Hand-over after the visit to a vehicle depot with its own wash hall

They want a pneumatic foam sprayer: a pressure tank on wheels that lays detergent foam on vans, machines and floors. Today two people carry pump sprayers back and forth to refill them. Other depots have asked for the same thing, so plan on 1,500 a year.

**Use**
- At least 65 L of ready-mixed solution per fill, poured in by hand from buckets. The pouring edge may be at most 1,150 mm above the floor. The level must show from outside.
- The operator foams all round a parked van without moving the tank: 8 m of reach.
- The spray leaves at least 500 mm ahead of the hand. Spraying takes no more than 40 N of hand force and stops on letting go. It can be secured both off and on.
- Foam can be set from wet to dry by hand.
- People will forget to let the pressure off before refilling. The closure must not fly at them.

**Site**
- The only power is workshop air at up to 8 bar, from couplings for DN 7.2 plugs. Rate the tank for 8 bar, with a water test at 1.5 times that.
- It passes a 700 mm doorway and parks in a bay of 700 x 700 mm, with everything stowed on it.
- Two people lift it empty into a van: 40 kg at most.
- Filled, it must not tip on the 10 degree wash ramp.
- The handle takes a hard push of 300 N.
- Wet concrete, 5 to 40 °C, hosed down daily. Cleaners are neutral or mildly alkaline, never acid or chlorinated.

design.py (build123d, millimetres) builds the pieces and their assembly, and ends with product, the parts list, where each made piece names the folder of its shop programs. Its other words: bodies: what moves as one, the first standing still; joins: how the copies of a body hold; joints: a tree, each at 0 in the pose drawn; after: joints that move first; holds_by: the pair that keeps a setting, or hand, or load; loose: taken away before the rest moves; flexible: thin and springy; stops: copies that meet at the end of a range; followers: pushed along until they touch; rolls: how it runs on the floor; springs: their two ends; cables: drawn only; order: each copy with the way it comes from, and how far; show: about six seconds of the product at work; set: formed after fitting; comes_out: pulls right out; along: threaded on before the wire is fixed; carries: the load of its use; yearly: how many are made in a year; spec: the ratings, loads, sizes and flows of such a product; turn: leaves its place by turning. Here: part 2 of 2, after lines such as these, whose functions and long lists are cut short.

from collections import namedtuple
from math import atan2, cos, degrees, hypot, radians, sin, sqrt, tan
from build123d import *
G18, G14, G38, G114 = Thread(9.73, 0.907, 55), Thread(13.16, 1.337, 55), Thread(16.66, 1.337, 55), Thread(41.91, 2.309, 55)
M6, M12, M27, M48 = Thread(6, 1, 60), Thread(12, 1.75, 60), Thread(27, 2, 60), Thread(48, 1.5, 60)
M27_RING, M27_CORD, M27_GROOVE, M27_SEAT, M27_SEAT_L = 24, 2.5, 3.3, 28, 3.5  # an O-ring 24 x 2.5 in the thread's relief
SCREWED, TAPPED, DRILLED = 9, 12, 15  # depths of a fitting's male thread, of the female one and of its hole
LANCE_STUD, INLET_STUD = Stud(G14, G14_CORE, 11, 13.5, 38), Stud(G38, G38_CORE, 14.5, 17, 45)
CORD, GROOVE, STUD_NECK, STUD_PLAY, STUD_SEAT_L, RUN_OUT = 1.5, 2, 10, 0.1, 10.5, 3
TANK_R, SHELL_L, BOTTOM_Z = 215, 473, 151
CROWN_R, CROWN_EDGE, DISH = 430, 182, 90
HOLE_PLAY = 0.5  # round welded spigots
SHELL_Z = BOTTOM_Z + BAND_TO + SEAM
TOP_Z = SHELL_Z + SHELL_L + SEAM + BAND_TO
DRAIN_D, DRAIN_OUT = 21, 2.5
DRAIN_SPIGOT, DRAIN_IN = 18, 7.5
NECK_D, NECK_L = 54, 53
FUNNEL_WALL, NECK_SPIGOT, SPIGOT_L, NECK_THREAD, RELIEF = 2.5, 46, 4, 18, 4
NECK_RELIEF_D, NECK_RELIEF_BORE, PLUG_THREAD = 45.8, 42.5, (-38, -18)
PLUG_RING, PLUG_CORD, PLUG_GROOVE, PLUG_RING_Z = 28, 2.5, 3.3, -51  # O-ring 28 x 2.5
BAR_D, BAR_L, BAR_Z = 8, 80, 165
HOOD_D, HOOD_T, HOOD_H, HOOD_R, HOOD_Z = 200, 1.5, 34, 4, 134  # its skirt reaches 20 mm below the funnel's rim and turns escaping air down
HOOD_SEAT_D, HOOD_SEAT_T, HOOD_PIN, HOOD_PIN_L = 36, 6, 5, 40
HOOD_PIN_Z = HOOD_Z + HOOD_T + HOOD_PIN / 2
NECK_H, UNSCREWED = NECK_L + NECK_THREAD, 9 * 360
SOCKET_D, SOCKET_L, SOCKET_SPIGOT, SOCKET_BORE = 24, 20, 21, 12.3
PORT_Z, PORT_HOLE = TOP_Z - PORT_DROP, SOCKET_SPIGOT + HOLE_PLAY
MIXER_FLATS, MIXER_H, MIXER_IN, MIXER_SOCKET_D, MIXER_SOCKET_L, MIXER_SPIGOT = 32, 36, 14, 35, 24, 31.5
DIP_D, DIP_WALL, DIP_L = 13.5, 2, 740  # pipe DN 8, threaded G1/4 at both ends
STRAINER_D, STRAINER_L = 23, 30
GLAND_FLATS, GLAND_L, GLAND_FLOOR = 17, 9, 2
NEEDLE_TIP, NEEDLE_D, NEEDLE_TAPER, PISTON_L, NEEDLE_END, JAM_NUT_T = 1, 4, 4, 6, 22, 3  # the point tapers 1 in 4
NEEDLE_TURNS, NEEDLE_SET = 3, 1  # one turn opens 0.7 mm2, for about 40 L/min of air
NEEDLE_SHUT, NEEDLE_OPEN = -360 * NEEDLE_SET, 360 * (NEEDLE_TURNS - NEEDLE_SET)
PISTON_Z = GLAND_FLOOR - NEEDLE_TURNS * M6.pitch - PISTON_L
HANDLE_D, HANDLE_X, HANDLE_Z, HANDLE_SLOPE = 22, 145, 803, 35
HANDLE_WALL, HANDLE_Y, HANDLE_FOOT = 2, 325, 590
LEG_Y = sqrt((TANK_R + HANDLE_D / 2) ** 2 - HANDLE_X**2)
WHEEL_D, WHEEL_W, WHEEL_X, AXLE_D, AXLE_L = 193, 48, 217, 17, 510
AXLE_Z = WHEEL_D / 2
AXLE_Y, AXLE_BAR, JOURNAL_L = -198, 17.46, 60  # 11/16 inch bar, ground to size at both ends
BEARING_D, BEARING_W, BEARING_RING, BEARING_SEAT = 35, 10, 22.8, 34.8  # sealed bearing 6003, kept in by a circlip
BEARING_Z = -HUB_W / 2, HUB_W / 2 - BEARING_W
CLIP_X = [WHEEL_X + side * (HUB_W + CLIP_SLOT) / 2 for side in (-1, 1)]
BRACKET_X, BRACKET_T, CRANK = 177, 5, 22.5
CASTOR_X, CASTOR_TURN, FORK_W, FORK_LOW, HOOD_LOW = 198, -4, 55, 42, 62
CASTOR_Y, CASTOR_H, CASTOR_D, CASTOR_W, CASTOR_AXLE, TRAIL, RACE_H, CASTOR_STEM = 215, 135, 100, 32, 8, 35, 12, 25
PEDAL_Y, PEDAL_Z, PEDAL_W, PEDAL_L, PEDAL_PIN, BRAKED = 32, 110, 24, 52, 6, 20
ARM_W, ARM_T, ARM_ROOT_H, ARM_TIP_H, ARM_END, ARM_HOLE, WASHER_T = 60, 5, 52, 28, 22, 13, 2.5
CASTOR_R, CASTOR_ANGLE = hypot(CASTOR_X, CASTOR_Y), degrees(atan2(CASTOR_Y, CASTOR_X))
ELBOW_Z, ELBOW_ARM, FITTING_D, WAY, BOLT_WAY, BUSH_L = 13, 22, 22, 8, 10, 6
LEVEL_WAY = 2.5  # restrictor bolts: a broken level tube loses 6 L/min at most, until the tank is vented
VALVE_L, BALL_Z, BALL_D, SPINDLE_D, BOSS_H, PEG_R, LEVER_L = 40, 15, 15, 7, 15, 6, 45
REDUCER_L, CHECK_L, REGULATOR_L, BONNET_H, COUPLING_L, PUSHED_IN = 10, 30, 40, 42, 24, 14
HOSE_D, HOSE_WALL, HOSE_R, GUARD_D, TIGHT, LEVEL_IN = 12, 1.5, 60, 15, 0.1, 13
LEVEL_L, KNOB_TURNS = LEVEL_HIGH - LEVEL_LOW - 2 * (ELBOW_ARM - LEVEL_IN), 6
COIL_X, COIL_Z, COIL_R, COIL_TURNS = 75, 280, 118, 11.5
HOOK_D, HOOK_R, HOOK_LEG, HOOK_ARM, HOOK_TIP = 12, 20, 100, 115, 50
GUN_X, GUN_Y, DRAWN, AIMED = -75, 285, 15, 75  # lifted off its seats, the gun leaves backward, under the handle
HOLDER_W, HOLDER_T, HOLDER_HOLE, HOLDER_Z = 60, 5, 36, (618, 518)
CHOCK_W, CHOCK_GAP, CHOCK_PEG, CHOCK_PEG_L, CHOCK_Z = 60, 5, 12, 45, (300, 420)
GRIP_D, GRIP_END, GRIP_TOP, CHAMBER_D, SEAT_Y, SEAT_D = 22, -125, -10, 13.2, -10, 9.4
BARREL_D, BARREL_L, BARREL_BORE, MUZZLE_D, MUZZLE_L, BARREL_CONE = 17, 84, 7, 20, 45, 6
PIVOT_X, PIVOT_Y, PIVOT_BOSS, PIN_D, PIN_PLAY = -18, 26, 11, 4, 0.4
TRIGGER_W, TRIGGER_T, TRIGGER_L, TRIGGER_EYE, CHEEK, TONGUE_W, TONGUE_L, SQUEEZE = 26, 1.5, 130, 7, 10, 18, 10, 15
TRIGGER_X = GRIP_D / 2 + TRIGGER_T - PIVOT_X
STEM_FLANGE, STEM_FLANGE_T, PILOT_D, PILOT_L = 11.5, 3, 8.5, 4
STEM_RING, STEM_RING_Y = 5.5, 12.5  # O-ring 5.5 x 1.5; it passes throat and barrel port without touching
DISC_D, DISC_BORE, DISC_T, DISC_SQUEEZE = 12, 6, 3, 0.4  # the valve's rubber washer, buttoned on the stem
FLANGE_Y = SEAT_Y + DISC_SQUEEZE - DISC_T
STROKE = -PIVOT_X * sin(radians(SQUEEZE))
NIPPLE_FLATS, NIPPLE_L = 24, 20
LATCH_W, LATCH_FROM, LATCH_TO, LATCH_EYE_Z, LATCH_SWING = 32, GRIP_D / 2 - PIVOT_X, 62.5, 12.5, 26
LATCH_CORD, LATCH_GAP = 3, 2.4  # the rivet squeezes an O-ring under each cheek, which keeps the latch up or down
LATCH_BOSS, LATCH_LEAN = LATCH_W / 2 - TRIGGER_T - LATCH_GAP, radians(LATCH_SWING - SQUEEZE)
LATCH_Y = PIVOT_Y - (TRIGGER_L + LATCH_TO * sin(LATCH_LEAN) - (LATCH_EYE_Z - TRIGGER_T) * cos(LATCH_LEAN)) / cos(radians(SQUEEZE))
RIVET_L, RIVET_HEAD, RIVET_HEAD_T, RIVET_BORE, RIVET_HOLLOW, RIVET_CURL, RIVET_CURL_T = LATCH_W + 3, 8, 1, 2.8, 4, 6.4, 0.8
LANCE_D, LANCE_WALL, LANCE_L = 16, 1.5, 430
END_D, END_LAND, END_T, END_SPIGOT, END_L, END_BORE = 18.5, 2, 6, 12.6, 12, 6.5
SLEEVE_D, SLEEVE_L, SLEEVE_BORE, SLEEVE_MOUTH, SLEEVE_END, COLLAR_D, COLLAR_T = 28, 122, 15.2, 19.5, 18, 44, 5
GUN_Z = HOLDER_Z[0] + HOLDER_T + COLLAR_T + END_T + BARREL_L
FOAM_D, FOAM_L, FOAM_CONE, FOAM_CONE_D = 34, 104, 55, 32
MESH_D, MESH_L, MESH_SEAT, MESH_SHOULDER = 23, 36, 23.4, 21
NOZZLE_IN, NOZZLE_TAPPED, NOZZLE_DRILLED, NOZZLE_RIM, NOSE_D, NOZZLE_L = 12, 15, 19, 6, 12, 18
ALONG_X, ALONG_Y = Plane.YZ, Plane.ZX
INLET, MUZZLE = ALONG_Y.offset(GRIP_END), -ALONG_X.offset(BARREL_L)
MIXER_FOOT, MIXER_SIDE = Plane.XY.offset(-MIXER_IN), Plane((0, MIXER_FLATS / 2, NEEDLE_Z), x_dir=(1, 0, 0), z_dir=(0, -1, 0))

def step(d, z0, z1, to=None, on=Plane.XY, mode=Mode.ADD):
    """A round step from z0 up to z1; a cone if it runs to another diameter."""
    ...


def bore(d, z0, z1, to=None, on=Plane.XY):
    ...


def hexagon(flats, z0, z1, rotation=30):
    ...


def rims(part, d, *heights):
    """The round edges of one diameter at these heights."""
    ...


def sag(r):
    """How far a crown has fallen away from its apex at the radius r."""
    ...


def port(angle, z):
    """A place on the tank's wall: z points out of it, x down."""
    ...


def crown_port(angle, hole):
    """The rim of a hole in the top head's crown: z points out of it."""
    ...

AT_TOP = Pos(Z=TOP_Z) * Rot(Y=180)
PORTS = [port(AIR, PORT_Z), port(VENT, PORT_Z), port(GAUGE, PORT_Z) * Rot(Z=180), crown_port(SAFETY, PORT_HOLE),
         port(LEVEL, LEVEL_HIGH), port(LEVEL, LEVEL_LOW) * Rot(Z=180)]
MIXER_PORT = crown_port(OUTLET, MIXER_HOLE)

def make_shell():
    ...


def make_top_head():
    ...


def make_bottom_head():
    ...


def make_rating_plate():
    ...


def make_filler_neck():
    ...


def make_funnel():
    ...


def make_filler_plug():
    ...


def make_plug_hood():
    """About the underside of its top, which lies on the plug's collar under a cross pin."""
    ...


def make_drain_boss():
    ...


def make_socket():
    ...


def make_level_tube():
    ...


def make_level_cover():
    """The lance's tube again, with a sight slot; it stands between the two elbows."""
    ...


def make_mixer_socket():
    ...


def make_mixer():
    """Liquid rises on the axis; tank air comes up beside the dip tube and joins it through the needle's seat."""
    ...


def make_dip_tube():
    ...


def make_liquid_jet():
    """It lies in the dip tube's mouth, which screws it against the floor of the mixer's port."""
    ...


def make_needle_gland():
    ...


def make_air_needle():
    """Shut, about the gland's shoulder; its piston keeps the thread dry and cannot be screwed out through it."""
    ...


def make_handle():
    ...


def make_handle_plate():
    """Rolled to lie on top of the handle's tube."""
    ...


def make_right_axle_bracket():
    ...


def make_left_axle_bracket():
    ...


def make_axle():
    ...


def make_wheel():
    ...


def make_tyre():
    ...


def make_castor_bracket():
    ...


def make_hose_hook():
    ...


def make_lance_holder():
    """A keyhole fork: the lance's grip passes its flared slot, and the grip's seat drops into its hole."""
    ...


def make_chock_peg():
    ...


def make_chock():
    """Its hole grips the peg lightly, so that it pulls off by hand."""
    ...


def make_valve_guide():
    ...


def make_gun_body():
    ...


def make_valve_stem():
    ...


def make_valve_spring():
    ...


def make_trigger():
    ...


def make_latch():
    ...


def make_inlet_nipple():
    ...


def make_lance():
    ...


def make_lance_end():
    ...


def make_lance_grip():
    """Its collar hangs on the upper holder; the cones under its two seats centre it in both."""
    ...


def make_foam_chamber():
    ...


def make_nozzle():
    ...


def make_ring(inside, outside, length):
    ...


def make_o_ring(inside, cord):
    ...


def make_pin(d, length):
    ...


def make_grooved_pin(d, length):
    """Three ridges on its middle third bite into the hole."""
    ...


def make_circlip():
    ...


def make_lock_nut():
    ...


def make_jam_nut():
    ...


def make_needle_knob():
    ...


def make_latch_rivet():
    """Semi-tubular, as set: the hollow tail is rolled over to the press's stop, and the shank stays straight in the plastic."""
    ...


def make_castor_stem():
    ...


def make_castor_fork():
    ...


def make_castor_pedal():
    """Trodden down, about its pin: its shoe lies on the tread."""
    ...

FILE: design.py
def make_castor_wheel():
    with BuildPart() as wheel:
        step(CASTOR_D, 0, CASTOR_W / 2)
        bore(CASTOR_D - 24, 5, CASTOR_W / 2)
        step(24, 0, CASTOR_W / 2 + 0.8)
        bore(CASTOR_AXLE + 0.2, 0, CASTOR_W)
        mirror(about=Plane.XY)
    return wheel.part


def make_drain_plug():
    with BuildPart() as plug:
        step(G14.d, -DRAIN_OUT - DRAIN_IN, 0)
        with BuildSketch():
            RegularPolygon(3.5, 6, major_radius=False)
        extrude(amount=-5, mode=Mode.SUBTRACT)
    return plug.part

def make_elbow(mouth, depth, way):
    """A banjo: its hollow bolt clamps it between two sealing washers, pointing any way."""
    with BuildPart() as elbow:
        with Locations((0, 0, ELBOW_Z)):
            Box(FITTING_D, FITTING_D, FITTING_D)
        fillet(elbow.edges(), 4)
        step(G38.d, -SCREWED, 0)
        step(FITTING_D - 1, 0, 2 * ELBOW_Z)
        hexagon(19, 2 * ELBOW_Z, 2 * ELBOW_Z + 5)
        with Locations((0, 0, ELBOW_Z)):
            step(FITTING_D - 1.5, 0, ELBOW_ARM, on=ALONG_X)
            bore(mouth, ELBOW_ARM - depth, ELBOW_ARM, on=ALONG_X)
            bore(WAY, 0, ELBOW_ARM, on=ALONG_X)
        bore(way, -SCREWED, ELBOW_Z + 5)
    return elbow.part


def make_valve_body(thread):
    with BuildPart() as body:
        step(thread.d, -SCREWED, 0)
        hexagon(FITTING_D, 0, VALVE_L)
        with Locations((0, 0, BALL_Z)):
            step(19, 0, BOSS_H, on=ALONG_X)
            Sphere(BALL_D / 2, mode=Mode.SUBTRACT, rotation=(0, 90, 0))
            bore(SPINDLE_D, 0, BOSS_H, on=ALONG_X)
        with BuildSketch(Plane.YZ.offset(BOSS_H)):  # the ends of this groove stop the lever
            with BuildLine(mode=Mode.PRIVATE):
                quarter = CenterArc((0, BALL_Z), PEG_R, 0, 90)
            SlotArc(quarter, 3)
        extrude(amount=-3, mode=Mode.SUBTRACT)
        bore(WAY, -SCREWED, VALVE_L)
        bore(thread.d, VALVE_L - TAPPED, VALVE_L)
    return body.part


def make_valve_lever():
    """Ball, spindle and lever, shut."""
    with BuildPart() as lever:
        Sphere(BALL_D / 2 - 0.03, rotation=(0, 90, 0))
        step(SPINDLE_D - 0.06, 0, BOSS_H + 1, on=ALONG_X)
        bore(WAY, -BALL_D, BALL_D, on=ALONG_Y)
        with BuildSketch(Plane.YZ.offset(BOSS_H + 0.1)):
            Circle(9)
            with Locations((LEVER_L / 2, 0)):
                SlotOverall(LEVER_L, 11)
        extrude(amount=6)
        with Locations((0, PEG_R)):
            step(2.9, BOSS_H - 2.5, BOSS_H + 1, on=ALONG_X)
    return lever.part


def make_fitting(thread, flats, hex_l, way, *steps):
    """A straight fitting: male thread, hexagon, then round steps as (diameter, where it ends)."""
    with BuildPart() as fitting:
        step(thread.d, -SCREWED, 0)
        hexagon(flats, 0, hex_l)
        z = hex_l
        for d, end in steps:
            step(d, z, end)
            z = end
        if way:
            bore(way, -SCREWED, z)
    return fitting.part


def make_hose_coupling():
    with BuildPart() as coupling:
        add(make_fitting(G38, FITTING_D, 7, WAY, (20, COUPLING_L)))
        bore(HOSE_D, COUPLING_L - PUSHED_IN, COUPLING_L)
    return coupling.part


def make_check_valve():
    with BuildPart() as valve:
        add(make_fitting(G38, FITTING_D, CHECK_L, WAY))
        bore(G38.d, CHECK_L - TAPPED, CHECK_L)
    return valve.part


def make_gauge_bush():
    with BuildPart() as bush:
        add(make_fitting(G38, 19, BUSH_L, WAY))
        bore(G18.d, BUSH_L - TAPPED, BUSH_L)
    return bush.part


def make_regulator():
    half = REGULATOR_L / 2
    with BuildPart() as body:
        with Locations((0, 0, half)):
            Box(REGULATOR_L, 36, REGULATOR_L)
            fillet(body.edges().filter_by(Axis.Y), 6)
            step(32, -BONNET_H, 0, on=ALONG_Y)
        bore(G14.d, 0, TAPPED)
        bore(G14.d, REGULATOR_L - TAPPED, REGULATOR_L)
        bore(6, 0, REGULATOR_L)
    return body.part


def make_regulator_knob():
    with BuildPart() as knob:
        step(30, 0, 24)
        fillet(rims(knob, 30, 24), 3)
        with PolarLocations(16, 12):
            bore(4, 0, 24)
    return knob.part


def make_gauge():
    with BuildPart() as gauge:
        add(make_fitting(G18, 12, 7, 0, (40, 26), (42, 30)))
        bore(37, 28, 30)
        with BuildSketch(Plane.XY.offset(28)):
            with PolarLocations(15, 13, -45, 270, endpoint=True):
                Rectangle(4, 0.8)
            Circle(2.5)
            Rectangle(12, 1.2, rotation=225, align=(Align.MIN, Align.CENTER))
        extrude(amount=0.6)
    return gauge.part


def make_tube_plug():
    inside = HANDLE_D - 2 * HANDLE_WALL
    with BuildPart() as plug:
        step(HANDLE_D, -4, 0)
        fillet(rims(plug, HANDLE_D, -4), 2)
        step(inside - 3, 0, 12)
        for z in 3, 7, 11:
            step(inside + TIGHT, z, z + 1)
        bore(inside - 6, 0, 12)
    return plug.part


def make_mesh():
    with BuildPart() as mesh:
        step(MESH_D, 0, MESH_L)
        for radius, count in (0, 1), (4.2, 6), (8.4, 12):
            with PolarLocations(radius, count):
                bore(3, 0, MESH_L)
    return mesh.part


def make_strainer():
    """About the end of the tube that it screws on."""
    foot = SCREWED - STRAINER_L
    with BuildPart() as strainer:
        hexagon(17, 0, SCREWED)
        step(STRAINER_D, foot, 0)
        bore(G14.d, SCREWED - TAPPED, SCREWED)
        bore(STRAINER_D - 2, foot + 1, SCREWED - TAPPED)
        with PolarLocations(6, 6):
            bore(4.5, foot, foot + 1)
        with Locations((0, 0, foot + 4.5)), PolarLocations(0, 10):
            bore(4.5, 0, STRAINER_D, on=ALONG_X)
    return strainer.part

def hose_coil():
    """Points and directions along the hose on its hook: out on the inner layer, back on the outer."""
    points, quarters, pitch = [], round(4 * COIL_TURNS), HOSE_D + 0.5
    for k in range(quarters + 1):
        back = max(k - quarters // 2 - 2, 0)
        at = Pos(COIL_X, TANK_R + 9 + pitch * (k - 2 * back) / 4, COIL_Z) * Rot(Y=90 * k)
        points.append(["frame", point(at, COIL_R + pitch * (back > 0)), toward(at, z=-1)])
    return points


def point(place, x=0, y=0, z=0):
    return list((place * Pos(x, y, z)).position)


def toward(place, x=0, y=0, z=0):
    return list((place * Pos(x, y, z)).position - place.position)


def thread(size, male, start, end):
    start, end = [(0, 0, p) if isinstance(p, (int, float)) else p for p in (start, end)]
    return {"male": male, "d": size.d, "pitch": size.pitch, "from": start, "to": end}


def stud_thread(size, hole=None):
    """A stud's own thread, or that of its hole."""
    if hole is None:
        return thread(size.thread, True, -STUD_NECK, -size.length)
    return thread(size.thread, False, *[point(hole.location, z=z) for z in (STUD_SEAT_L, size.length + RUN_OUT)])


def fitting(name, size, *threads, finish="nickel", material="brass CW617N"):
    return {"bought": name, "finish": finish, "material": material, "threads": [thread(size, True, 0, -SCREWED), *threads]}


def put(copies, way, travel):
    return {"put": copies.split(", "), "from": way, "travel": travel}


def group(name, first, *steps):
    return {"group": name, "steps": [{"put": first.split(", ")}, *steps]}


# Places
SIDES = {"left": -1, "right": 1}
UP, DOWN, BACK = [0, 0, 1], [0, 0, -1], [0, 1, 0]
AT_CHECK, VENT_ELBOW, GAUGE_ELBOW, AT_SAFETY, *LEVEL_ELBOWS = [p * Pos(Z=SOCKET_L) for p in PORTS]
AT_MIXER = MIXER_PORT * Pos(Z=MIXER_SOCKET_L)
AT_OUTLET = AT_MIXER * Pos(Z=MIXER_H)
ELBOWS = [AT_CHECK * Pos(Z=CHECK_L), VENT_ELBOW, AT_OUTLET * Pos(Z=VALVE_L) * Rot(Z=90), GAUGE_ELBOW]
MOUTH = Plane((ELBOW_ARM, 0, ELBOW_Z), (0, 0, 1), (1, 0, 0)).location
AT_REDUCER, AT_VENT, AT_HOSE, AT_BUSH = [e * MOUTH for e in ELBOWS]
AT_REGULATOR = AT_REDUCER * Pos(Z=REDUCER_L) * Rot(Z=90)
AT_KNOB = AT_REGULATOR * Pos(0, -BONNET_H, REGULATOR_L / 2) * Rot(X=90)
VALVES = {"Air": AT_REGULATOR * Pos(Z=REGULATOR_L) * Rot(Z=180), "Vent": AT_VENT * Rot(Z=35), "Outlet": AT_OUTLET}
AT_JET = AT_MIXER * Pos(Z=SCREWED - MIXER_IN) * Rot(X=180)
AT_STRAINER = AT_JET * Pos(Z=DIP_L) * Rot(X=180)
AT_GLAND = AT_MIXER * MIXER_SIDE.location * Rot(X=180)
AT_NEEDLE = AT_GLAND * Pos(Z=NEEDLE_SET * M6.pitch)
AT_JAM_NUT = AT_NEEDLE * Pos(Z=GLAND_L + M6.pitch)
AT_DRAIN = Pos(Z=BOTTOM_Z - DISH + sag((DRAIN_SPIGOT + HOLE_PLAY) / 2))
AT_NECK = crown_port(0, NECK_SPIGOT + HOLE_PLAY)
AT_PLUG = AT_NECK * Pos(Z=NECK_H)
AT_AXLE = Pos(0, AXLE_Y, AXLE_Z) * Rot(Y=90)
WHEELS = [AT_AXLE * Pos(Z=s * WHEEL_X) for s in SIDES.values()]
BEARINGS = [w * Pos(Z=z) for w in WHEELS for z in BEARING_Z]
CASTORS = [Pos(s * CASTOR_X, CASTOR_Y) * Rot(Z=CASTOR_TURN) for s in SIDES.values()]
PEDALS = [c * Pos(0, PEDAL_Y, PEDAL_Z) * Rot(X=BRAKED) for c in CASTORS]
ARMS = [Rot(Z=a) * Pos(CASTOR_R, 0, CASTOR_H) for a in (180 - CASTOR_ANGLE, CASTOR_ANGLE)]
AT_HOOK = Pos(COIL_X, sqrt((TANK_R + HOOK_D / 2) ** 2 - COIL_X**2), COIL_Z + COIL_R - (HOSE_D + HOOK_D) / 2)
PEGS = [port(180, z) for z in CHOCK_Z]
AT_GUN = Plane((GUN_X, GUN_Y, GUN_Z), x_dir=DOWN, z_dir=BACK).location

AT_GRIP, AT_PIVOT, AT_RIVET = AT_GUN * Rot(X=-90), AT_GUN * Pos(PIVOT_X, PIVOT_Y), AT_GUN * Pos(PIVOT_X, LATCH_Y)
AT_TRIGGER = AT_PIVOT * Rot(Z=SQUEEZE) * Plane((TRIGGER_X, 0, 0), x_dir=(0, -1, 0), z_dir=(-1, 0, 0)).location
AT_LATCH = AT_RIVET * Rot(Z=LATCH_SWING) * Rot(X=-90) * Pos(Z=-LATCH_EYE_Z)
AT_NIPPLE = AT_GRIP * Pos(Z=GRIP_END) * Rot(X=180)
AT_LANCE = AT_GUN * Pos(X=BARREL_L + END_T) * Rot(Y=90)
AT_CHAMBER = AT_LANCE * Pos(Z=LANCE_L + END_T)
ENDS = [AT_LANCE * Pos(Z=-END_T), AT_CHAMBER * Rot(X=180)]
IN_GROOVE = Pos(Z=GROOVE / 2 - STUD_NECK)
AT_NOZZLE = AT_CHAMBER * Pos(Z=FOAM_L)
COUPLINGS = [AT_HOSE, AT_NIPPLE * Pos(Z=NIPPLE_L)]

if __name__ == "__main__":
    assembly = Compound(children=[
        Pos(Z=SHELL_Z) * make_shell(),  # Shell
        AT_TOP * make_top_head(),  # Top head
        Pos(Z=BOTTOM_Z) * make_bottom_head(),  # Bottom head
        Pos(Z=TOP_Z + DISH) * make_rating_plate(),  # Rating plate
        AT_NECK * make_filler_neck(),  # Filler neck
        AT_NECK * Pos(Z=NECK_L) * make_funnel(),  # Funnel
        AT_PLUG * make_filler_plug(),  # Filler plug
        AT_PLUG * Pos(Z=PLUG_RING_Z) * make_o_ring(PLUG_RING, PLUG_CORD),  # Plug O-ring
        AT_PLUG * Pos(-BAR_L / 2, 0, BAR_Z) * Rot(Y=90) * make_grooved_pin(BAR_D, BAR_L),  # Plug bar
        AT_PLUG * Pos(Z=HOOD_Z) * make_plug_hood(),  # Plug hood
        AT_PLUG * Pos(-HOOD_PIN_L / 2, 0, HOOD_PIN_Z) * Rot(Y=90) * make_grooved_pin(HOOD_PIN, HOOD_PIN_L),  # Hood pin
        AT_DRAIN * make_drain_boss(),  # Drain boss
        AT_DRAIN * Pos(Z=-DRAIN_OUT) * Rot(X=180) * make_drain_plug(),  # Drain plug
        *[p * make_socket() for p in PORTS],  # Socket
        MIXER_PORT * make_mixer_socket(),  # Mixer socket
        AT_MIXER * make_mixer(),  # Mixer
        AT_MIXER * Pos(Z=-M27_GROOVE / 2) * make_o_ring(M27_RING, M27_CORD),  # Mixer O-ring
        AT_JET * make_liquid_jet(),  # Liquid jet
        AT_JET * Pos(Z=DIP_L / 2) * make_dip_tube(),  # Dip tube
        AT_STRAINER * make_strainer(),  # Strainer
        AT_GLAND * make_needle_gland(),  # Needle gland
        AT_NEEDLE * make_air_needle(),  # Air needle
        AT_NEEDLE * Pos(Z=PISTON_Z + PISTON_L / 2) * make_o_ring(STEM_RING, CORD),  # Needle O-ring
        AT_JAM_NUT * make_jam_nut(),  # Jam nut
        AT_JAM_NUT * Pos(Z=JAM_NUT_T) * make_needle_knob(),  # Needle knob
        Pos(Z=HANDLE_Z) * make_handle(),  # Handle
        Pos(0, HANDLE_Y, HANDLE_Z) * make_handle_plate(),  # Handle plate
        *[Pos(s * HANDLE_X, LEG_Y, HANDLE_FOOT) * make_tube_plug() for s in SIDES.values()],  # Tube plug
        Pos(-BRACKET_X, AXLE_Y, AXLE_Z) * make_left_axle_bracket(),  # Left axle bracket
        Pos(BRACKET_X, AXLE_Y, AXLE_Z) * make_right_axle_bracket(),  # Right axle bracket
        AT_AXLE * make_axle(),  # Axle
        *[w * make_wheel() for w in WHEELS],  # Wheel
        *[w * make_tyre() for w in WHEELS],  # Tyre
        *[b * make_ring(AXLE_D, BEARING_RING, BEARING_W) for b in BEARINGS],  # Bearing inner ring
        *[b * make_ring(BEARING_RING + 0.4, BEARING_D, BEARING_W) for b in BEARINGS],  # Bearing outer ring
        *[AT_AXLE * Pos(Z=s * x) * make_circlip() for x in CLIP_X for s in SIDES.values()],  # Circlip
        *[a * make_castor_bracket() for a in ARMS],  # Castor bracket
        *[a * make_castor_stem() for a in ARMS],  # Castor stem
        *[c * make_castor_fork() for c in CASTORS],  # Castor fork
        *[c * Pos(0, TRAIL, CASTOR_D / 2) * Rot(Y=90) * make_castor_wheel() for c in CASTORS],  # Castor wheel
        *[p * make_castor_pedal() for p in PEDALS],  # Castor pedal
        *[a * Pos(Z=ARM_T) * make_ring(ARM_HOLE, 24, WASHER_T) for a in ARMS],  # Washer
        *[a * Pos(Z=ARM_T + WASHER_T) * make_lock_nut() for a in ARMS],  # Lock nut
        AT_HOOK * make_hose_hook(),  # Hose hook
        *[Pos(GUN_X, GUN_Y, z) * make_lance_holder() for z in HOLDER_Z],  # Lance holder
        *[p * make_chock_peg() for p in PEGS],  # Chock peg
        *[p * Pos(Z=CHOCK_GAP) * make_chock() for p in PEGS],  # Chock
        *[e * make_elbow(G38.d, TAPPED, BOLT_WAY) for e in ELBOWS],  # Elbow
        *[e * make_elbow(HOSE_D - TIGHT, PUSHED_IN, LEVEL_WAY) for e in LEVEL_ELBOWS],  # Level elbow
        LEVEL_ELBOWS[0] * MOUTH * Pos(Z=-LEVEL_IN) * make_level_tube(),  # Level tube
        LEVEL_ELBOWS[0] * MOUTH * make_level_cover(),  # Level cover
        AT_SAFETY * make_fitting(G38, 20, 12, 0, (17, 42), (6, 46), (14, 52)),  # Safety valve
        AT_REDUCER * make_fitting(G38, 19, REDUCER_L, 6, (G14.d, REDUCER_L + SCREWED)),  # Reducing nipple
        AT_CHECK * make_check_valve(),  # Check valve
        AT_REGULATOR * make_regulator(),  # Regulator
        AT_KNOB * make_regulator_knob(),  # Regulator knob
        AT_BUSH * make_gauge_bush(),  # Gauge bush
        AT_BUSH * Pos(Z=BUSH_L) * Rot(Z=90) * make_gauge(),  # Gauge
        VALVES["Air"] * make_valve_body(G14),  # Air valve
        VALVES["Air"] * Pos(Z=BALL_Z) * make_valve_lever(),  # Air lever
        VALVES["Air"] * Pos(Z=VALVE_L) * make_fitting(G14, 17, 6, 7.2, (12, 13), (9.5, 16), (12, 20), (10, 26)),  # Air plug
        VALVES["Vent"] * make_valve_body(G38),  # Vent valve
        VALVES["Vent"] * Pos(Z=BALL_Z) * make_valve_lever(),  # Vent lever
        VALVES["Vent"] * Pos(Z=VALVE_L) * make_fitting(G38, 19, 6, WAY, (12, 30)),  # Vent spout
        AT_OUTLET * make_valve_body(G38),  # Outlet valve
        AT_OUTLET * Pos(Z=BALL_Z) * make_valve_lever(),  # Outlet lever
        *[c * make_hose_coupling() for c in COUPLINGS],  # Hose coupling
        AT_GUN * make_gun_body(),  # Gun body
        AT_GRIP * make_valve_guide(),  # Valve guide
        AT_GRIP * make_valve_stem(),  # Valve stem
        AT_GRIP * Pos(Z=STEM_RING_Y) * make_o_ring(STEM_RING, CORD),  # Stem O-ring
        AT_GRIP * Pos(Z=FLANGE_Y) * make_ring(DISC_BORE, DISC_D, DISC_T),  # Valve washer
        AT_GRIP * Pos(Z=GRIP_END + INLET_STUD.length) * make_valve_spring(),  # Valve spring
        AT_NIPPLE * make_inlet_nipple(),  # Inlet nipple
        AT_NIPPLE * IN_GROOVE * make_o_ring(INLET_STUD.ring, CORD),  # Inlet O-ring
        AT_LATCH * make_latch(),  # Latch
        *[AT_RIVET * Pos(Z=s * (LATCH_BOSS + LATCH_GAP / 2)) * make_o_ring(PIN_D, LATCH_CORD) for s in SIDES.values()],  # Latch O-ring
        AT_RIVET * Pos(Z=LATCH_W / 2) * make_latch_rivet(),  # Latch rivet
        AT_TRIGGER * make_trigger(),  # Trigger
        AT_PIVOT * Pos(Z=-TRIGGER_W / 2) * make_grooved_pin(PIN_D, TRIGGER_W),  # Pivot pin
        AT_GUN * Pos(0, PIVOT_Y, -TRIGGER_W / 2) * make_pin(PIN_D, TRIGGER_W),  # Trigger pin
        AT_LANCE * make_lance(),  # Lance
        *[e * make_lance_end() for e in ENDS],  # Lance end
        *[e * IN_GROOVE * make_o_ring(LANCE_STUD.ring, CORD) for e in ENDS],  # Lance O-ring
        AT_LANCE * Pos(Z=COLLAR_T) * make_lance_grip(),  # Lance grip
        AT_CHAMBER * make_foam_chamber(),  # Foam chamber
        AT_NOZZLE * Pos(Z=-NOZZLE_IN - MESH_L) * make_mesh(),  # Mesh
        AT_NOZZLE * make_nozzle(),  # Nozzle
        AT_NOZZLE * Pos(Z=-M27_GROOVE / 2) * make_o_ring(M27_RING, M27_CORD),  # Nozzle O-ring
    ])

STAINLESS = {"material": "stainless steel 304", "finish": "stainless steel"}
FREE_CUTTING = {"material": "stainless steel 303", "finish": "stainless steel"}
BRASS = {"material": "brass C360", "finish": "brass"}
EPDM = {"material": "rubber EPDM", "finish": "black rubber"}
CASTOR = {"bought": "swivel castor 100 x 32 with brake, hooded nylon fork, stem M12 x 25, 125 kg"}
REGULATOR = {"bought": "air pressure regulator G1/4, 0.5 to 6 bar"}

MADE = {
    **{name: STAINLESS for name in ("Shell", "Top head", "Bottom head", "Rating plate", "Drain boss", "Socket", "Liquid jet", "Handle", "Latch",
                                    "Left axle bracket", "Right axle bracket", "Axle", "Castor bracket", "Hose hook", "Lance holder", "Valve spring", "Trigger", "Lance",
                                    "Plug hood", "Level cover", "Handle plate", "Chock peg")},
    "Filler neck": {**STAINLESS, "threads": [thread(M48, True, NECK_L + RELIEF, NECK_H), thread(G114, False, NECK_L, NECK_L - NECK_THREAD)]},
    "Funnel": {"material": "PP", "finish": "light grey plastic", "threads": [thread(M48, False, 0, NECK_THREAD)]},
    "Filler plug": {"material": "acetal (POM)", "finish": "black plastic", "threads": [thread(G114, True, *PLUG_THREAD)]},
    "Mixer socket": {**STAINLESS, "threads": [thread(M27, False, MIXER_SOCKET_L - M27_SEAT_L, MIXER_SOCKET_L - MIXER_IN - RUN_OUT)]},
    "Mixer": {**FREE_CUTTING, "threads": [thread(M27, True, -M27_GROOVE, -MIXER_IN),
                                          *[thread(G14, False, point(on.location), point(on.location, z=TAPPED)) for on in (MIXER_FOOT, MIXER_SIDE)]]},
    "Dip tube": {**STAINLESS, "threads": [thread(G14, True, s * DIP_L / 2, s * (DIP_L / 2 - TAPPED)) for s in SIDES.values()]},
    "Needle gland": {**BRASS, "threads": [thread(G14, True, -GROOVE, -SCREWED), thread(M6, False, GLAND_L, GLAND_FLOOR)]},
    "Air needle": {**FREE_CUTTING, "threads": [thread(M6, True, NEEDLE_END, PISTON_Z + PISTON_L + GROOVE)]},
    "Wheel": {"material": "PP", "finish": "black plastic"},
    "Tyre": {"material": "TPE", "finish": "grey rubber"},
    "Level tube": {"material": "PVC", "finish": "clear"},
    "Gun body": {"material": "PP-GF30", "finish": "black plastic", "threads": [stud_thread(INLET_STUD, INLET), stud_thread(LANCE_STUD, MUZZLE)]},
    "Inlet nipple": {**BRASS, "threads": [stud_thread(INLET_STUD)]},
    "Valve guide": BRASS,
    "Valve stem": FREE_CUTTING,
    "Lance end": {**STAINLESS, "threads": [stud_thread(LANCE_STUD)]},
    "Lance grip": EPDM,
    "Chock": EPDM,
    "Foam chamber": {"material": "PP-GF30", "finish": "black plastic",
                     "threads": [stud_thread(LANCE_STUD, Plane.XY), thread(M27, False, FOAM_L - M27_SEAT_L, FOAM_L - NOZZLE_TAPPED)]},
    "Nozzle": {**BRASS, "threads": [thread(M27, True, -M27_GROOVE, -NOZZLE_IN)]},
}
BALL_VALVES = {"Air": ("G1/4", G14), "Vent": ("G3/8", G38), "Outlet": ("G3/8", G38)}
WELDS = {  # TIG: each piece and what is welded to it; the rating plate is only tacked, well inside the crown's step
    "Shell-1": ["Top head-1", "Bottom head-1", "Socket-5", "Handle-1", "Hose hook-1", "Lance holder-1", "Lance holder-2", "Chock peg-1", "Chock peg-2"],
    "Handle-1": ["Handle plate-1"],
    "Top head-1": ["Filler neck-1", "Rating plate-1", "Socket-1", "Socket-2", "Socket-3", "Socket-4", "Mixer socket-1"],
    "Bottom head-1": ["Drain boss-1", "Socket-6", "Left axle bracket-1", "Right axle bracket-1", "Castor bracket-1", "Castor bracket-2"],
    "Axle-1": ["Left axle bracket-1", "Right axle bracket-1"],
    "Trigger-1": ["Trigger pin-1"],
    "Lance-1": ["Lance end-1", "Lance end-2"],
}
O_RINGS = {"Plug": (PLUG_RING, PLUG_CORD), "Mixer": (M27_RING, M27_CORD), "Needle": (STEM_RING, CORD), "Stem": (STEM_RING, CORD),
           "Inlet": (INLET_STUD.ring, CORD), "Latch": (PIN_D, LATCH_CORD), "Lance": (LANCE_STUD.ring, CORD), "Nozzle": (M27_RING, M27_CORD)}
GUARDS = [[["frame", point(AT_HOSE, z=COUPLING_L), toward(AT_HOSE, z=1)], ["frame", point(AT_HOSE, -HOSE_R, 0, COUPLING_L + HOSE_R), toward(AT_HOSE, x=-1)]],
          [["gun", point(AT_GUN, HOSE_R, GRIP_END - NIPPLE_L - COUPLING_L - HOSE_R), UP], ["gun", point(COUPLINGS[1], z=COUPLING_L), toward(AT_GRIP, z=1)]]]
NUMBERED = [(n, side, s) for n, (side, s) in enumerate(SIDES.items(), 1)]

product = {
    "name": "Pneumatic foam sprayer, 100 L, on wheels",
    "yearly": 1500,
    "pieces": {
        **{name: {"folder": name.lower().replace(" ", "_"), **piece} for name, piece in MADE.items()},
        **{f"{name} O-ring": {"bought": f"ORING {inside}x{cord}", **EPDM} for name, (inside, cord) in O_RINGS.items()},
        "Plug bar": {"bought": f"centre-grooved pin ISO 8742 {BAR_D} x {BAR_L}", **STAINLESS},
        "Hood pin": {"bought": f"centre-grooved pin ISO 8742 {HOOD_PIN} x {HOOD_PIN_L}", **STAINLESS},
        "Pivot pin": {"bought": f"centre-grooved pin ISO 8742 {PIN_D} x {TRIGGER_W}", **STAINLESS},
        "Trigger pin": {"bought": f"ISO2338 {PIN_D}x{TRIGGER_W}", **STAINLESS},
        "Latch rivet": {"bought": f"semi-tubular rivet {PIN_D} x {RIVET_L}", **STAINLESS, "set": True},
        "Valve washer": {"bought": f"flat rubber washer {DISC_D} x {DISC_BORE} x {DISC_T}, 90 Shore A", **EPDM},
        "Jam nut": {"bought": "ISO4035 M6", **STAINLESS},
        "Needle knob": {"bought": "DIN466 M6", **STAINLESS},
        "Strainer": {"bought": "foot strainer G1/4, 0.5 mm stainless gauze", **STAINLESS, "threads": [thread(G14, False, SCREWED, SCREWED - TAPPED)]},
        **{f"Bearing {ring} ring": {"bought": "sealed ball bearing 6003-2RS", "material": "stainless steel 420", "finish": "stainless steel"} for ring in ("inner", "outer")},
        "Circlip": {"bought": "circlip DIN 471 17 x 1, stainless", "material": "stainless spring steel 301", "finish": "stainless steel", "flexible": True},

        "Tube plug": {"bought": "ribbed end cap for tube 22 x 2", "material": "LDPE", "finish": "black plastic"},
        "Washer": {"bought": "ISO7089 M12", **STAINLESS},
        "Lock nut": {"bought": "ISO7040 M12", **STAINLESS},
        "Castor stem": {**CASTOR, **STAINLESS, "grams": 90, "threads": [thread(M12, True, 0, CASTOR_STEM)]},
        "Castor fork": {**CASTOR, "material": "PA6-GF30", "finish": "grey plastic", "grams": 170},
        "Castor wheel": {**CASTOR, "material": "PA6", "finish": "black plastic", "grams": 150},
        "Castor pedal": {**CASTOR, "material": "PA6-GF30", "finish": "red plastic", "grams": 25},
        "Drain plug": fitting("hexagon socket pipe plug DIN 906 for G1/4", G14),
        "Elbow": fitting("banjo elbow G3/8 male x female, 16 bar", G38, thread(G38, False, (ELBOW_ARM, 0, ELBOW_Z), (ELBOW_ARM - TAPPED, 0, ELBOW_Z))),
        "Level elbow": fitting("compression banjo elbow G3/8 x 12 with restrictor bolt, 16 bar", G38),
        "Hose coupling": fitting("hose coupling G3/8 x 12 with anti-kink spring, 16 bar", G38),
        "Safety valve": fitting("safety valve G3/8, 8 bar", G38, finish="brass"),
        "Reducing nipple": fitting("reducing nipple G3/8 x G1/4", G38, thread(G14, True, REDUCER_L, REDUCER_L + SCREWED)),
        # at the tank's wall, so that no solution reaches the regulator
        "Check valve": fitting("check valve G3/8 female to male, EPDM seat, 16 bar", G38, thread(G38, False, CHECK_L, CHECK_L - TAPPED)),
        "Gauge bush": fitting("reducing bush G3/8 x G1/8", G38, thread(G18, False, BUSH_L, BUSH_L - TAPPED)),
        "Gauge": {**fitting("pressure gauge 40 mm, G1/8, 0 to 12 bar", G18, finish="stainless steel"), "grams": 60},
        "Air plug": fitting("air line coupling plug DN 7.2, G1/4", G14),
        "Vent spout": fitting("vent spout G3/8", G38, finish="black plastic", material="PP"),
        "Regulator": {**REGULATOR, "material": "aluminium A380", "finish": "dark grey paint",
                      "threads": [thread(G14, False, 0, TAPPED), thread(G14, False, REGULATOR_L, REGULATOR_L - TAPPED)]},
        "Regulator knob": {**REGULATOR, "material": "acetal (POM)", "finish": "black plastic"},
        **{f"{name} valve": fitting(f"ball valve {label} male x female, 16 bar", size, thread(size, False, VALVE_L, VALVE_L - TAPPED))
           for name, (label, size) in BALL_VALVES.items()},
        **{f"{name} lever": {"bought": f"ball valve {label} male x female, 16 bar", "material": "brass CW617N", "finish": "red paint"}
           for name, (label, size) in BALL_VALVES.items()},
        "Mesh": {"bought": "knitted stainless wire mesh pad 23 x 36", **STAINLESS, "grams": 15},
    },
    "bodies": {
        "frame": ["Shell-1"],
        **{f"{side} wheel": [f"Wheel-{n}", f"Tyre-{n}", f"Bearing outer ring-{2 * n - 1}", f"Bearing outer ring-{2 * n}"] for n, side, s in NUMBERED},
        **{f"{side} fork": [f"Castor fork-{n}"] for n, side, s in NUMBERED},
        **{f"{side} castor": [f"Castor wheel-{n}"] for n, side, s in NUMBERED},
        **{f"{side} pedal": [f"Castor pedal-{n}"] for n, side, s in NUMBERED},
        **{name.lower(): [f"{name} lever-1"] for name in VALVES},
        "knob": ["Regulator knob-1"],
        "needle": ["Air needle-1", "Needle O-ring-1", "Jam nut-1", "Needle knob-1"],
        "plug": ["Filler plug-1", "Plug O-ring-1", "Plug bar-1", "Plug hood-1", "Hood pin-1"],
        "gun": ["Gun body-1", "Valve guide-1", "Inlet nipple-1", "Inlet O-ring-1", "Hose coupling-2", "Valve spring-1", "Pivot pin-1",
                "Latch rivet-1", "Latch O-ring-1", "Latch O-ring-2", "Lance-1", "Lance end-1", "Lance end-2",
                "Lance O-ring-1", "Lance O-ring-2", "Lance grip-1", "Foam chamber-1", "Mesh-1", "Nozzle-1", "Nozzle O-ring-1"],
        "trigger": ["Trigger-1", "Trigger pin-1"],
        "stem": ["Valve stem-1", "Stem O-ring-1", "Valve washer-1"],
        "latch": ["Latch-1"],
    },
    "joins": [
        *[[piece, base, "weld"] for base, pieces in WELDS.items() for piece in pieces],
        *[[f"Tyre-{n}", f"Wheel-{n}", "overmould"] for n in (1, 2)],
        *[[f"Bearing outer ring-{n}", f"Wheel-{(n + 1) // 2}", "press"] for n in (1, 2, 3, 4)],
        *[[f"Circlip-{n}", "Axle-1", "snap"] for n in (1, 2, 3, 4)],
        *[["Level tube-1", f"Level elbow-{n}", "press"] for n in (1, 2)],  # the elbow's nut and olive grip and seal it
        *[[f"Tube plug-{n}", "Handle-1", "press"] for n in (1, 2)],
        *[[f"Chock-{n}", f"Chock peg-{n}", "press"] for n in (1, 2)],
        ["Hood pin-1", "Filler plug-1", "press"], ["Plug bar-1", "Filler plug-1", "press"], ["Pivot pin-1", "Gun body-1", "press"], ["Lance grip-1", "Lance-1", "press"],
        ["Gun body-1", "Valve guide-1", "overmould"],
    ],
    "joints": [
        *[{"name": f"{side} wheel", "type": "hinge", "on": "frame", "moves": f"{side} wheel", "at": point(w), "axis": [1, 0, 0]} for side, w in zip(SIDES, WHEELS)],
        *[{"name": f"{side} swivel", "type": "hinge", "on": "frame", "moves": f"{side} fork", "at": point(c, z=CASTOR_H - RACE_H), "axis": UP} for side, c in zip(SIDES, CASTORS)],
        *[{"name": f"{side} castor", "type": "hinge", "on": f"{side} fork", "moves": f"{side} castor", "at": point(c, 0, TRAIL, CASTOR_D / 2), "axis": toward(c, x=1)}
          for side, c in zip(SIDES, CASTORS)],
        # the castor's own toggle keeps its pedal up or down
        *[{"name": f"{side} brake", "type": "hinge", "on": f"{side} fork", "moves": f"{side} pedal", "at": point(p), "axis": toward(p, x=-1), "range": [0, BRAKED],
           "holds_by": [f"Castor fork-{n}", f"Castor pedal-{n}"]} for (n, side, s), p in zip(NUMBERED, PEDALS)],
        *[{"name": name.lower(), "type": "hinge", "on": "frame", "moves": name.lower(), "at": point(v, z=BALL_Z), "axis": toward(v, x=1), "range": [0, 90],
           "holds_by": [f"{name} valve-1", f"{name} lever-1"]} for name, v in VALVES.items()],
        {"name": "pressure", "type": "hinge", "on": "frame", "moves": "knob", "at": point(AT_KNOB), "axis": toward(AT_KNOB, z=-1), "range": [0, 360 * KNOB_TURNS],
         "holds_by": ["Regulator-1", "Regulator knob-1"]},
        {"name": "foam", "type": "screw", "on": "frame", "moves": "needle", "at": point(AT_GLAND), "axis": toward(AT_GLAND, z=1), "pitch": M6.pitch,
         "range": [NEEDLE_SHUT, NEEDLE_OPEN], "holds_by": ["Needle O-ring-1", "Needle gland-1"]},
        {"name": "filler", "type": "screw", "on": "frame", "moves": "plug", "at": point(AT_PLUG), "axis": UP, "pitch": G114.pitch, "range": [0, UNSCREWED], "comes_out": True},
        # out of its holders the gun is free in the hand, as far as the hose reaches
        {"name": "gun", "type": "turn-slide", "on": "frame", "moves": "gun", "at": point(AT_GUN), "axis": UP, "about": [1, 0, 0],
         "range": {"slide": [0, DRAWN], "turn": [0, AIMED]}, "after": {"gun.slide": DRAWN}, "loose": True, "holds_by": "hand"},
        {"name": "trigger", "type": "hinge", "on": "gun", "moves": "trigger", "at": point(AT_PIVOT), "axis": toward(AT_GUN, z=-1), "range": [0, SQUEEZE],
         "after": {"latch": LATCH_SWING}, "holds_by": ["Latch-1", "Trigger-1"]},
        {"name": "stem", "type": "slide", "on": "gun", "moves": "stem", "at": point(AT_GUN), "axis": toward(AT_GRIP, z=-1), "range": [0, STROKE]},
        {"name": "latch", "type": "hinge", "on": "gun", "moves": "latch", "at": point(AT_RIVET), "axis": toward(AT_GUN, z=-1), "range": [0, LATCH_SWING],
         "holds_by": ["Latch O-ring-1", "Latch-1"]},
    ],
    "stops": [
        *[{"joint": name.lower(), "at": at, "between": [f"{name} lever-1", f"{name} valve-1"]} for name in VALVES for at in (0, 90)],
        *[{"joint": f"{side} brake", "at": BRAKED, "between": [f"Castor pedal-{n}", f"Castor wheel-{n}"]} for n, side, s in NUMBERED],
        {"joint": "foam", "at": NEEDLE_SHUT, "between": ["Air needle-1", "Mixer-1"]},
        {"joint": "foam", "at": NEEDLE_OPEN, "between": ["Air needle-1", "Needle gland-1"]},
        {"joint": "filler", "at": 0, "between": ["Filler plug-1", "Filler neck-1"]},
        {"joint": "gun.slide", "at": 0, "between": ["Lance grip-1", "Lance holder-1"]},
        *[{"joint": "trigger", "at": at, "between": ["Trigger-1", "Gun body-1"]} for at in (0, SQUEEZE)],
        {"joint": "stem", "at": 0, "between": ["Valve washer-1", "Gun body-1"]},
        {"joint": "latch", "at": 0, "between": ["Latch-1", "Trigger-1"]},
        {"joint": "latch", "at": LATCH_SWING, "between": ["Latch-1", "Gun body-1"]},
    ],
    "followers": [{"joint": "stem", "between": ["Valve stem-1", "Trigger pin-1"], "toward": -1}],
    "springs": [{"copy": "Valve spring-1", "from": ["gun", point(AT_NIPPLE, z=-INLET_STUD.length)], "to": ["stem", point(AT_GRIP, z=FLANGE_Y - STEM_FLANGE_T)]}],
    "rolls": {"along": [0, -1, 0], "wheels": [[f"{side} {joint}", f"{piece}-{n}"] for n, side, s in NUMBERED for joint, piece in (("wheel", "Tyre"), ("castor", "Castor wheel"))]},
    "cables": [
        {"d": HOSE_D, "finish": "blue plastic",
         "through": [*GUARDS[0], ["frame", [0, TANK_R + 9, PORT_Z], DOWN], *hose_coil(), ["frame", [COIL_X + 60, GUN_Y + 10, 560], UP], *GUARDS[1]]},
        *[{"d": GUARD_D, "finish": "stainless steel", "through": guard} for guard in GUARDS]],
    "order": [  # threaded pieces are screwed in along these ways, and rings, clips and the grip are stretched on
        {"put": ["Shell-1"]},
        put("Socket-5", toward(PORTS[4], z=1), 20),
        group("bottom", "Bottom head-1", put("Drain boss-1", DOWN, 20), put("Socket-6", toward(PORTS[5], z=1), 20)),
        put("@bottom", DOWN, 40),
        group("top", "Top head-1", *[put(f"Socket-{n}", toward(PORTS[n - 1], z=1), 20) for n in (1, 2, 3, 4)],
              put("Mixer socket-1", toward(MIXER_PORT, z=1), 20), put("Filler neck-1, Rating plate-1", UP, 30)),
        put("@top", UP, 40),
        put("Left axle bracket-1, Right axle bracket-1", [0, -1, 0], 100),
        put("Axle-1", [1, 0, 0], AXLE_L),
        *[put(f"Castor bracket-{n}", toward(ARMS[n - 1], x=1), 30) for n in (1, 2)],
        put("Handle-1, Hose hook-1, Lance holder-1, Lance holder-2", BACK, 80),
        put("Handle plate-1", UP, 20),
        put("Chock peg-1, Chock peg-2", [0, -1, 0], 40),
        *[s for n, side, x in NUMBERED for s in (
            put(f"Circlip-{n}", [x, 0, 0], 70),
            group(f"{side} wheel", f"Wheel-{n}", put(f"Tyre-{n}", [x, 0, 0], WHEEL_W),  # the tyre is moulded on
                  *[put(f"Bearing inner ring-{k}, Bearing outer ring-{k}", [way, 0, 0], 30) for k, way in ((2 * n - 1, -1), (2 * n, 1))]),
            put(f"@{side} wheel", [x, 0, 0], 80),
            put(f"Circlip-{n + 2}", [x, 0, 0], 30),
            put(f"Castor stem-{n}, Castor fork-{n}, Castor wheel-{n}, Castor pedal-{n}", DOWN, 40),
            put(f"Washer-{n}", UP, 40),
            put(f"Lock nut-{n}", UP, 40))],
        put("Drain plug-1, Tube plug-1, Tube plug-2", DOWN, 20),
        group("level", "Level tube-1", put("Level cover-1", UP, LEVEL_L), put("Level elbow-1", UP, 30), put("Level elbow-2", DOWN, 30)),
        put("Check valve-1", toward(AT_CHECK, z=1), 15),
        put("Safety valve-1", toward(AT_SAFETY, z=1), 15),
        group("air", "Elbow-1", put("Reducing nipple-1", DOWN, 20), put("Regulator-1, Regulator knob-1", DOWN, 20),
              put("Air valve-1, Air lever-1", DOWN, 20), put("Air plug-1", DOWN, 20)),
        group("vent", "Elbow-2", put("Vent valve-1, Vent lever-1", DOWN, 20), put("Vent spout-1", DOWN, 20)),
        group("gauge", "Elbow-4", put("Gauge bush-1", UP, 20), put("Gauge-1", UP, 20)),
        *[put(f"@{name}", toward(p, z=1), 15) for name, p in (("air", AT_CHECK), ("vent", VENT_ELBOW), ("gauge", GAUGE_ELBOW), ("level", LEVEL_ELBOWS[0]))],
        group("needle", "Air needle-1", put("Needle O-ring-1", toward(AT_GLAND, z=-1), 30)),
        group("gland", "Needle gland-1", put("@needle", toward(AT_GLAND, z=-1), 40), *[put(c, toward(AT_GLAND, z=1), 20) for c in ("Jam nut-1", "Needle knob-1")]),
        group("pick-up", "Mixer-1", *[put(c, toward(AT_MIXER, z=-1), 30) for c in ("Mixer O-ring-1", "Liquid jet-1", "Dip tube-1", "Strainer-1")],
              put("@gland", toward(AT_GLAND, z=1), 30), put("Outlet valve-1, Outlet lever-1", toward(AT_MIXER, z=1), 20)),
        put("@pick-up", toward(AT_MIXER, z=1), DIP_L + STRAINER_L),
        group("outlet", "Elbow-3", put("Hose coupling-1", toward(AT_HOSE, z=1), 20)),
        put("@outlet", toward(AT_MIXER, z=1), 15),
        put("Funnel-1", UP, 30),
        group("plug", "Filler plug-1", put("Plug hood-1", UP, 50), put("Hood pin-1", [1, 0, 0], HOOD_PIN_L), put("Plug bar-1", [1, 0, 0], BAR_L), put("Plug O-ring-1", DOWN, 15)),
        put("@plug", UP, 170),
        group("stem", "Valve stem-1", *[put(c, toward(AT_GRIP, z=1), 40) for c in ("Valve washer-1", "Stem O-ring-1")]),
        group("trigger", "Trigger-1", put("Trigger pin-1", BACK, 30)),
        group("inlet", "Inlet nipple-1", put("Inlet O-ring-1", toward(AT_GRIP, z=1), 45)),
        group("lance", "Lance-1", put("Lance end-1", UP, 20), put("Lance end-2", DOWN, 20), put("Lance grip-1", DOWN, LANCE_L + 50),
              put("Lance O-ring-1", UP, 40), put("Lance O-ring-2", DOWN, 40)),
        group("nozzle", "Nozzle-1", put("Nozzle O-ring-1", UP, 20)),

        group("gun", "Gun body-1", put("Valve guide-1", toward(AT_GRIP, z=1), 30),  # the guide is moulded in
              *[put(c, toward(AT_GRIP, z=-1), 160) for c in ("@stem", "Valve spring-1", "@inlet", "Hose coupling-2")],
              {"put": ["@trigger"], "path": [toward(AT_GUN, x=8), toward(AT_GUN, y=-4), toward(AT_GUN, x=130)]}, put("Pivot pin-1", BACK, 30),
              *[put(f"Latch O-ring-{n}", [0, s, 0], 10) for n, side, s in NUMBERED], put("Latch-1", toward(AT_TRIGGER, x=1), 100), put("Latch rivet-1", BACK, 40),
              *[put(c, DOWN, 60) for c in ("@lance", "Foam chamber-1", "Mesh-1", "@nozzle")]),
        {"put": ["@gun"], "path": [[0, 0, DRAWN], [0, 100, 0]]},
        put("Chock-1, Chock-2", [0, -1, 0], 80),
    ],
    "show": [
        {"move": {"vent": 90, "filler": UNSCREWED}, "seconds": 0.6},
        {"move": {"vent": 0, "filler": 0}, "seconds": 0.6},
        {"move": {"roll": 300, "left swivel": -CASTOR_TURN, "right swivel": -CASTOR_TURN}, "seconds": 1.3},
        {"move": {"left brake": BRAKED, "right brake": BRAKED}, "seconds": 0.3},
        {"move": {"air": 90, "outlet": 90, "pressure": 360 * KNOB_TURNS, "foam": NEEDLE_OPEN / 2}, "seconds": 1},
        {"move": {"gun.slide": DRAWN}, "seconds": 0.4},
        {"move": {"gun.turn": AIMED}, "seconds": 1},
        {"move": {"latch": LATCH_SWING}, "seconds": 0.4},
        {"move": {"trigger": SQUEEZE}, "seconds": 0.5},
        {"move": {"latch": 0}, "seconds": 0.4},
    ],
    "carries": [{"on": ["Bottom head-1"], "newtons": 750}],  # 75 litres of solution
    "spec": {
        "size": [AXLE_L, None, 1056],
        "grams": 34000,
        "mates": [["Socket-1", "G3/8"], ["Inlet nipple-1", "G3/8"]],
        "work": [{"drive": "trigger", "by": "hand", "out": "stem", "travel": 4, "newtons": 40}],
        "loads": [*[{"in": f"{name}-1", "bar": 8} for name in ("Shell", "Top head", "Bottom head", "Level tube", "Gun body", "Foam chamber")],
                  {"on": "Handle-1", "newtons": 300, "way": [0, -1, 0], "at": [0, HANDLE_Y, HANDLE_Z]}],
        "flows": [
            {"of": "air", "bar": 6, "in": point(VALVES["Air"], z=VALVE_L + 20), "out": point(AT_VENT, z=VALVE_L + 20),
             "open": {"air": 90, "vent": 90}, "shut": {"air": 90, "vent": 0}, "bore": 5},
            {"of": "air", "bar": 6, "in": point(VALVES["Air"], z=VALVE_L + 20), "out": point(COUPLINGS[0]),
             "open": {"air": 90, "outlet": 90}, "shut": {"air": 0, "outlet": 90}},
            {"of": "water", "bar": 6, "in": point(AT_STRAINER, z=-SCREWED), "out": point(COUPLINGS[0]),
             "open": {"outlet": 90}, "shut": {"outlet": 0}},
            {"of": "water", "bar": 6, "in": point(COUPLINGS[1], z=COUPLING_L - PUSHED_IN), "out": point(AT_NOZZLE, z=NOZZLE_RIM),
             "open": {"trigger": SQUEEZE}, "shut": {"trigger": 0}},
        ],
    },
}
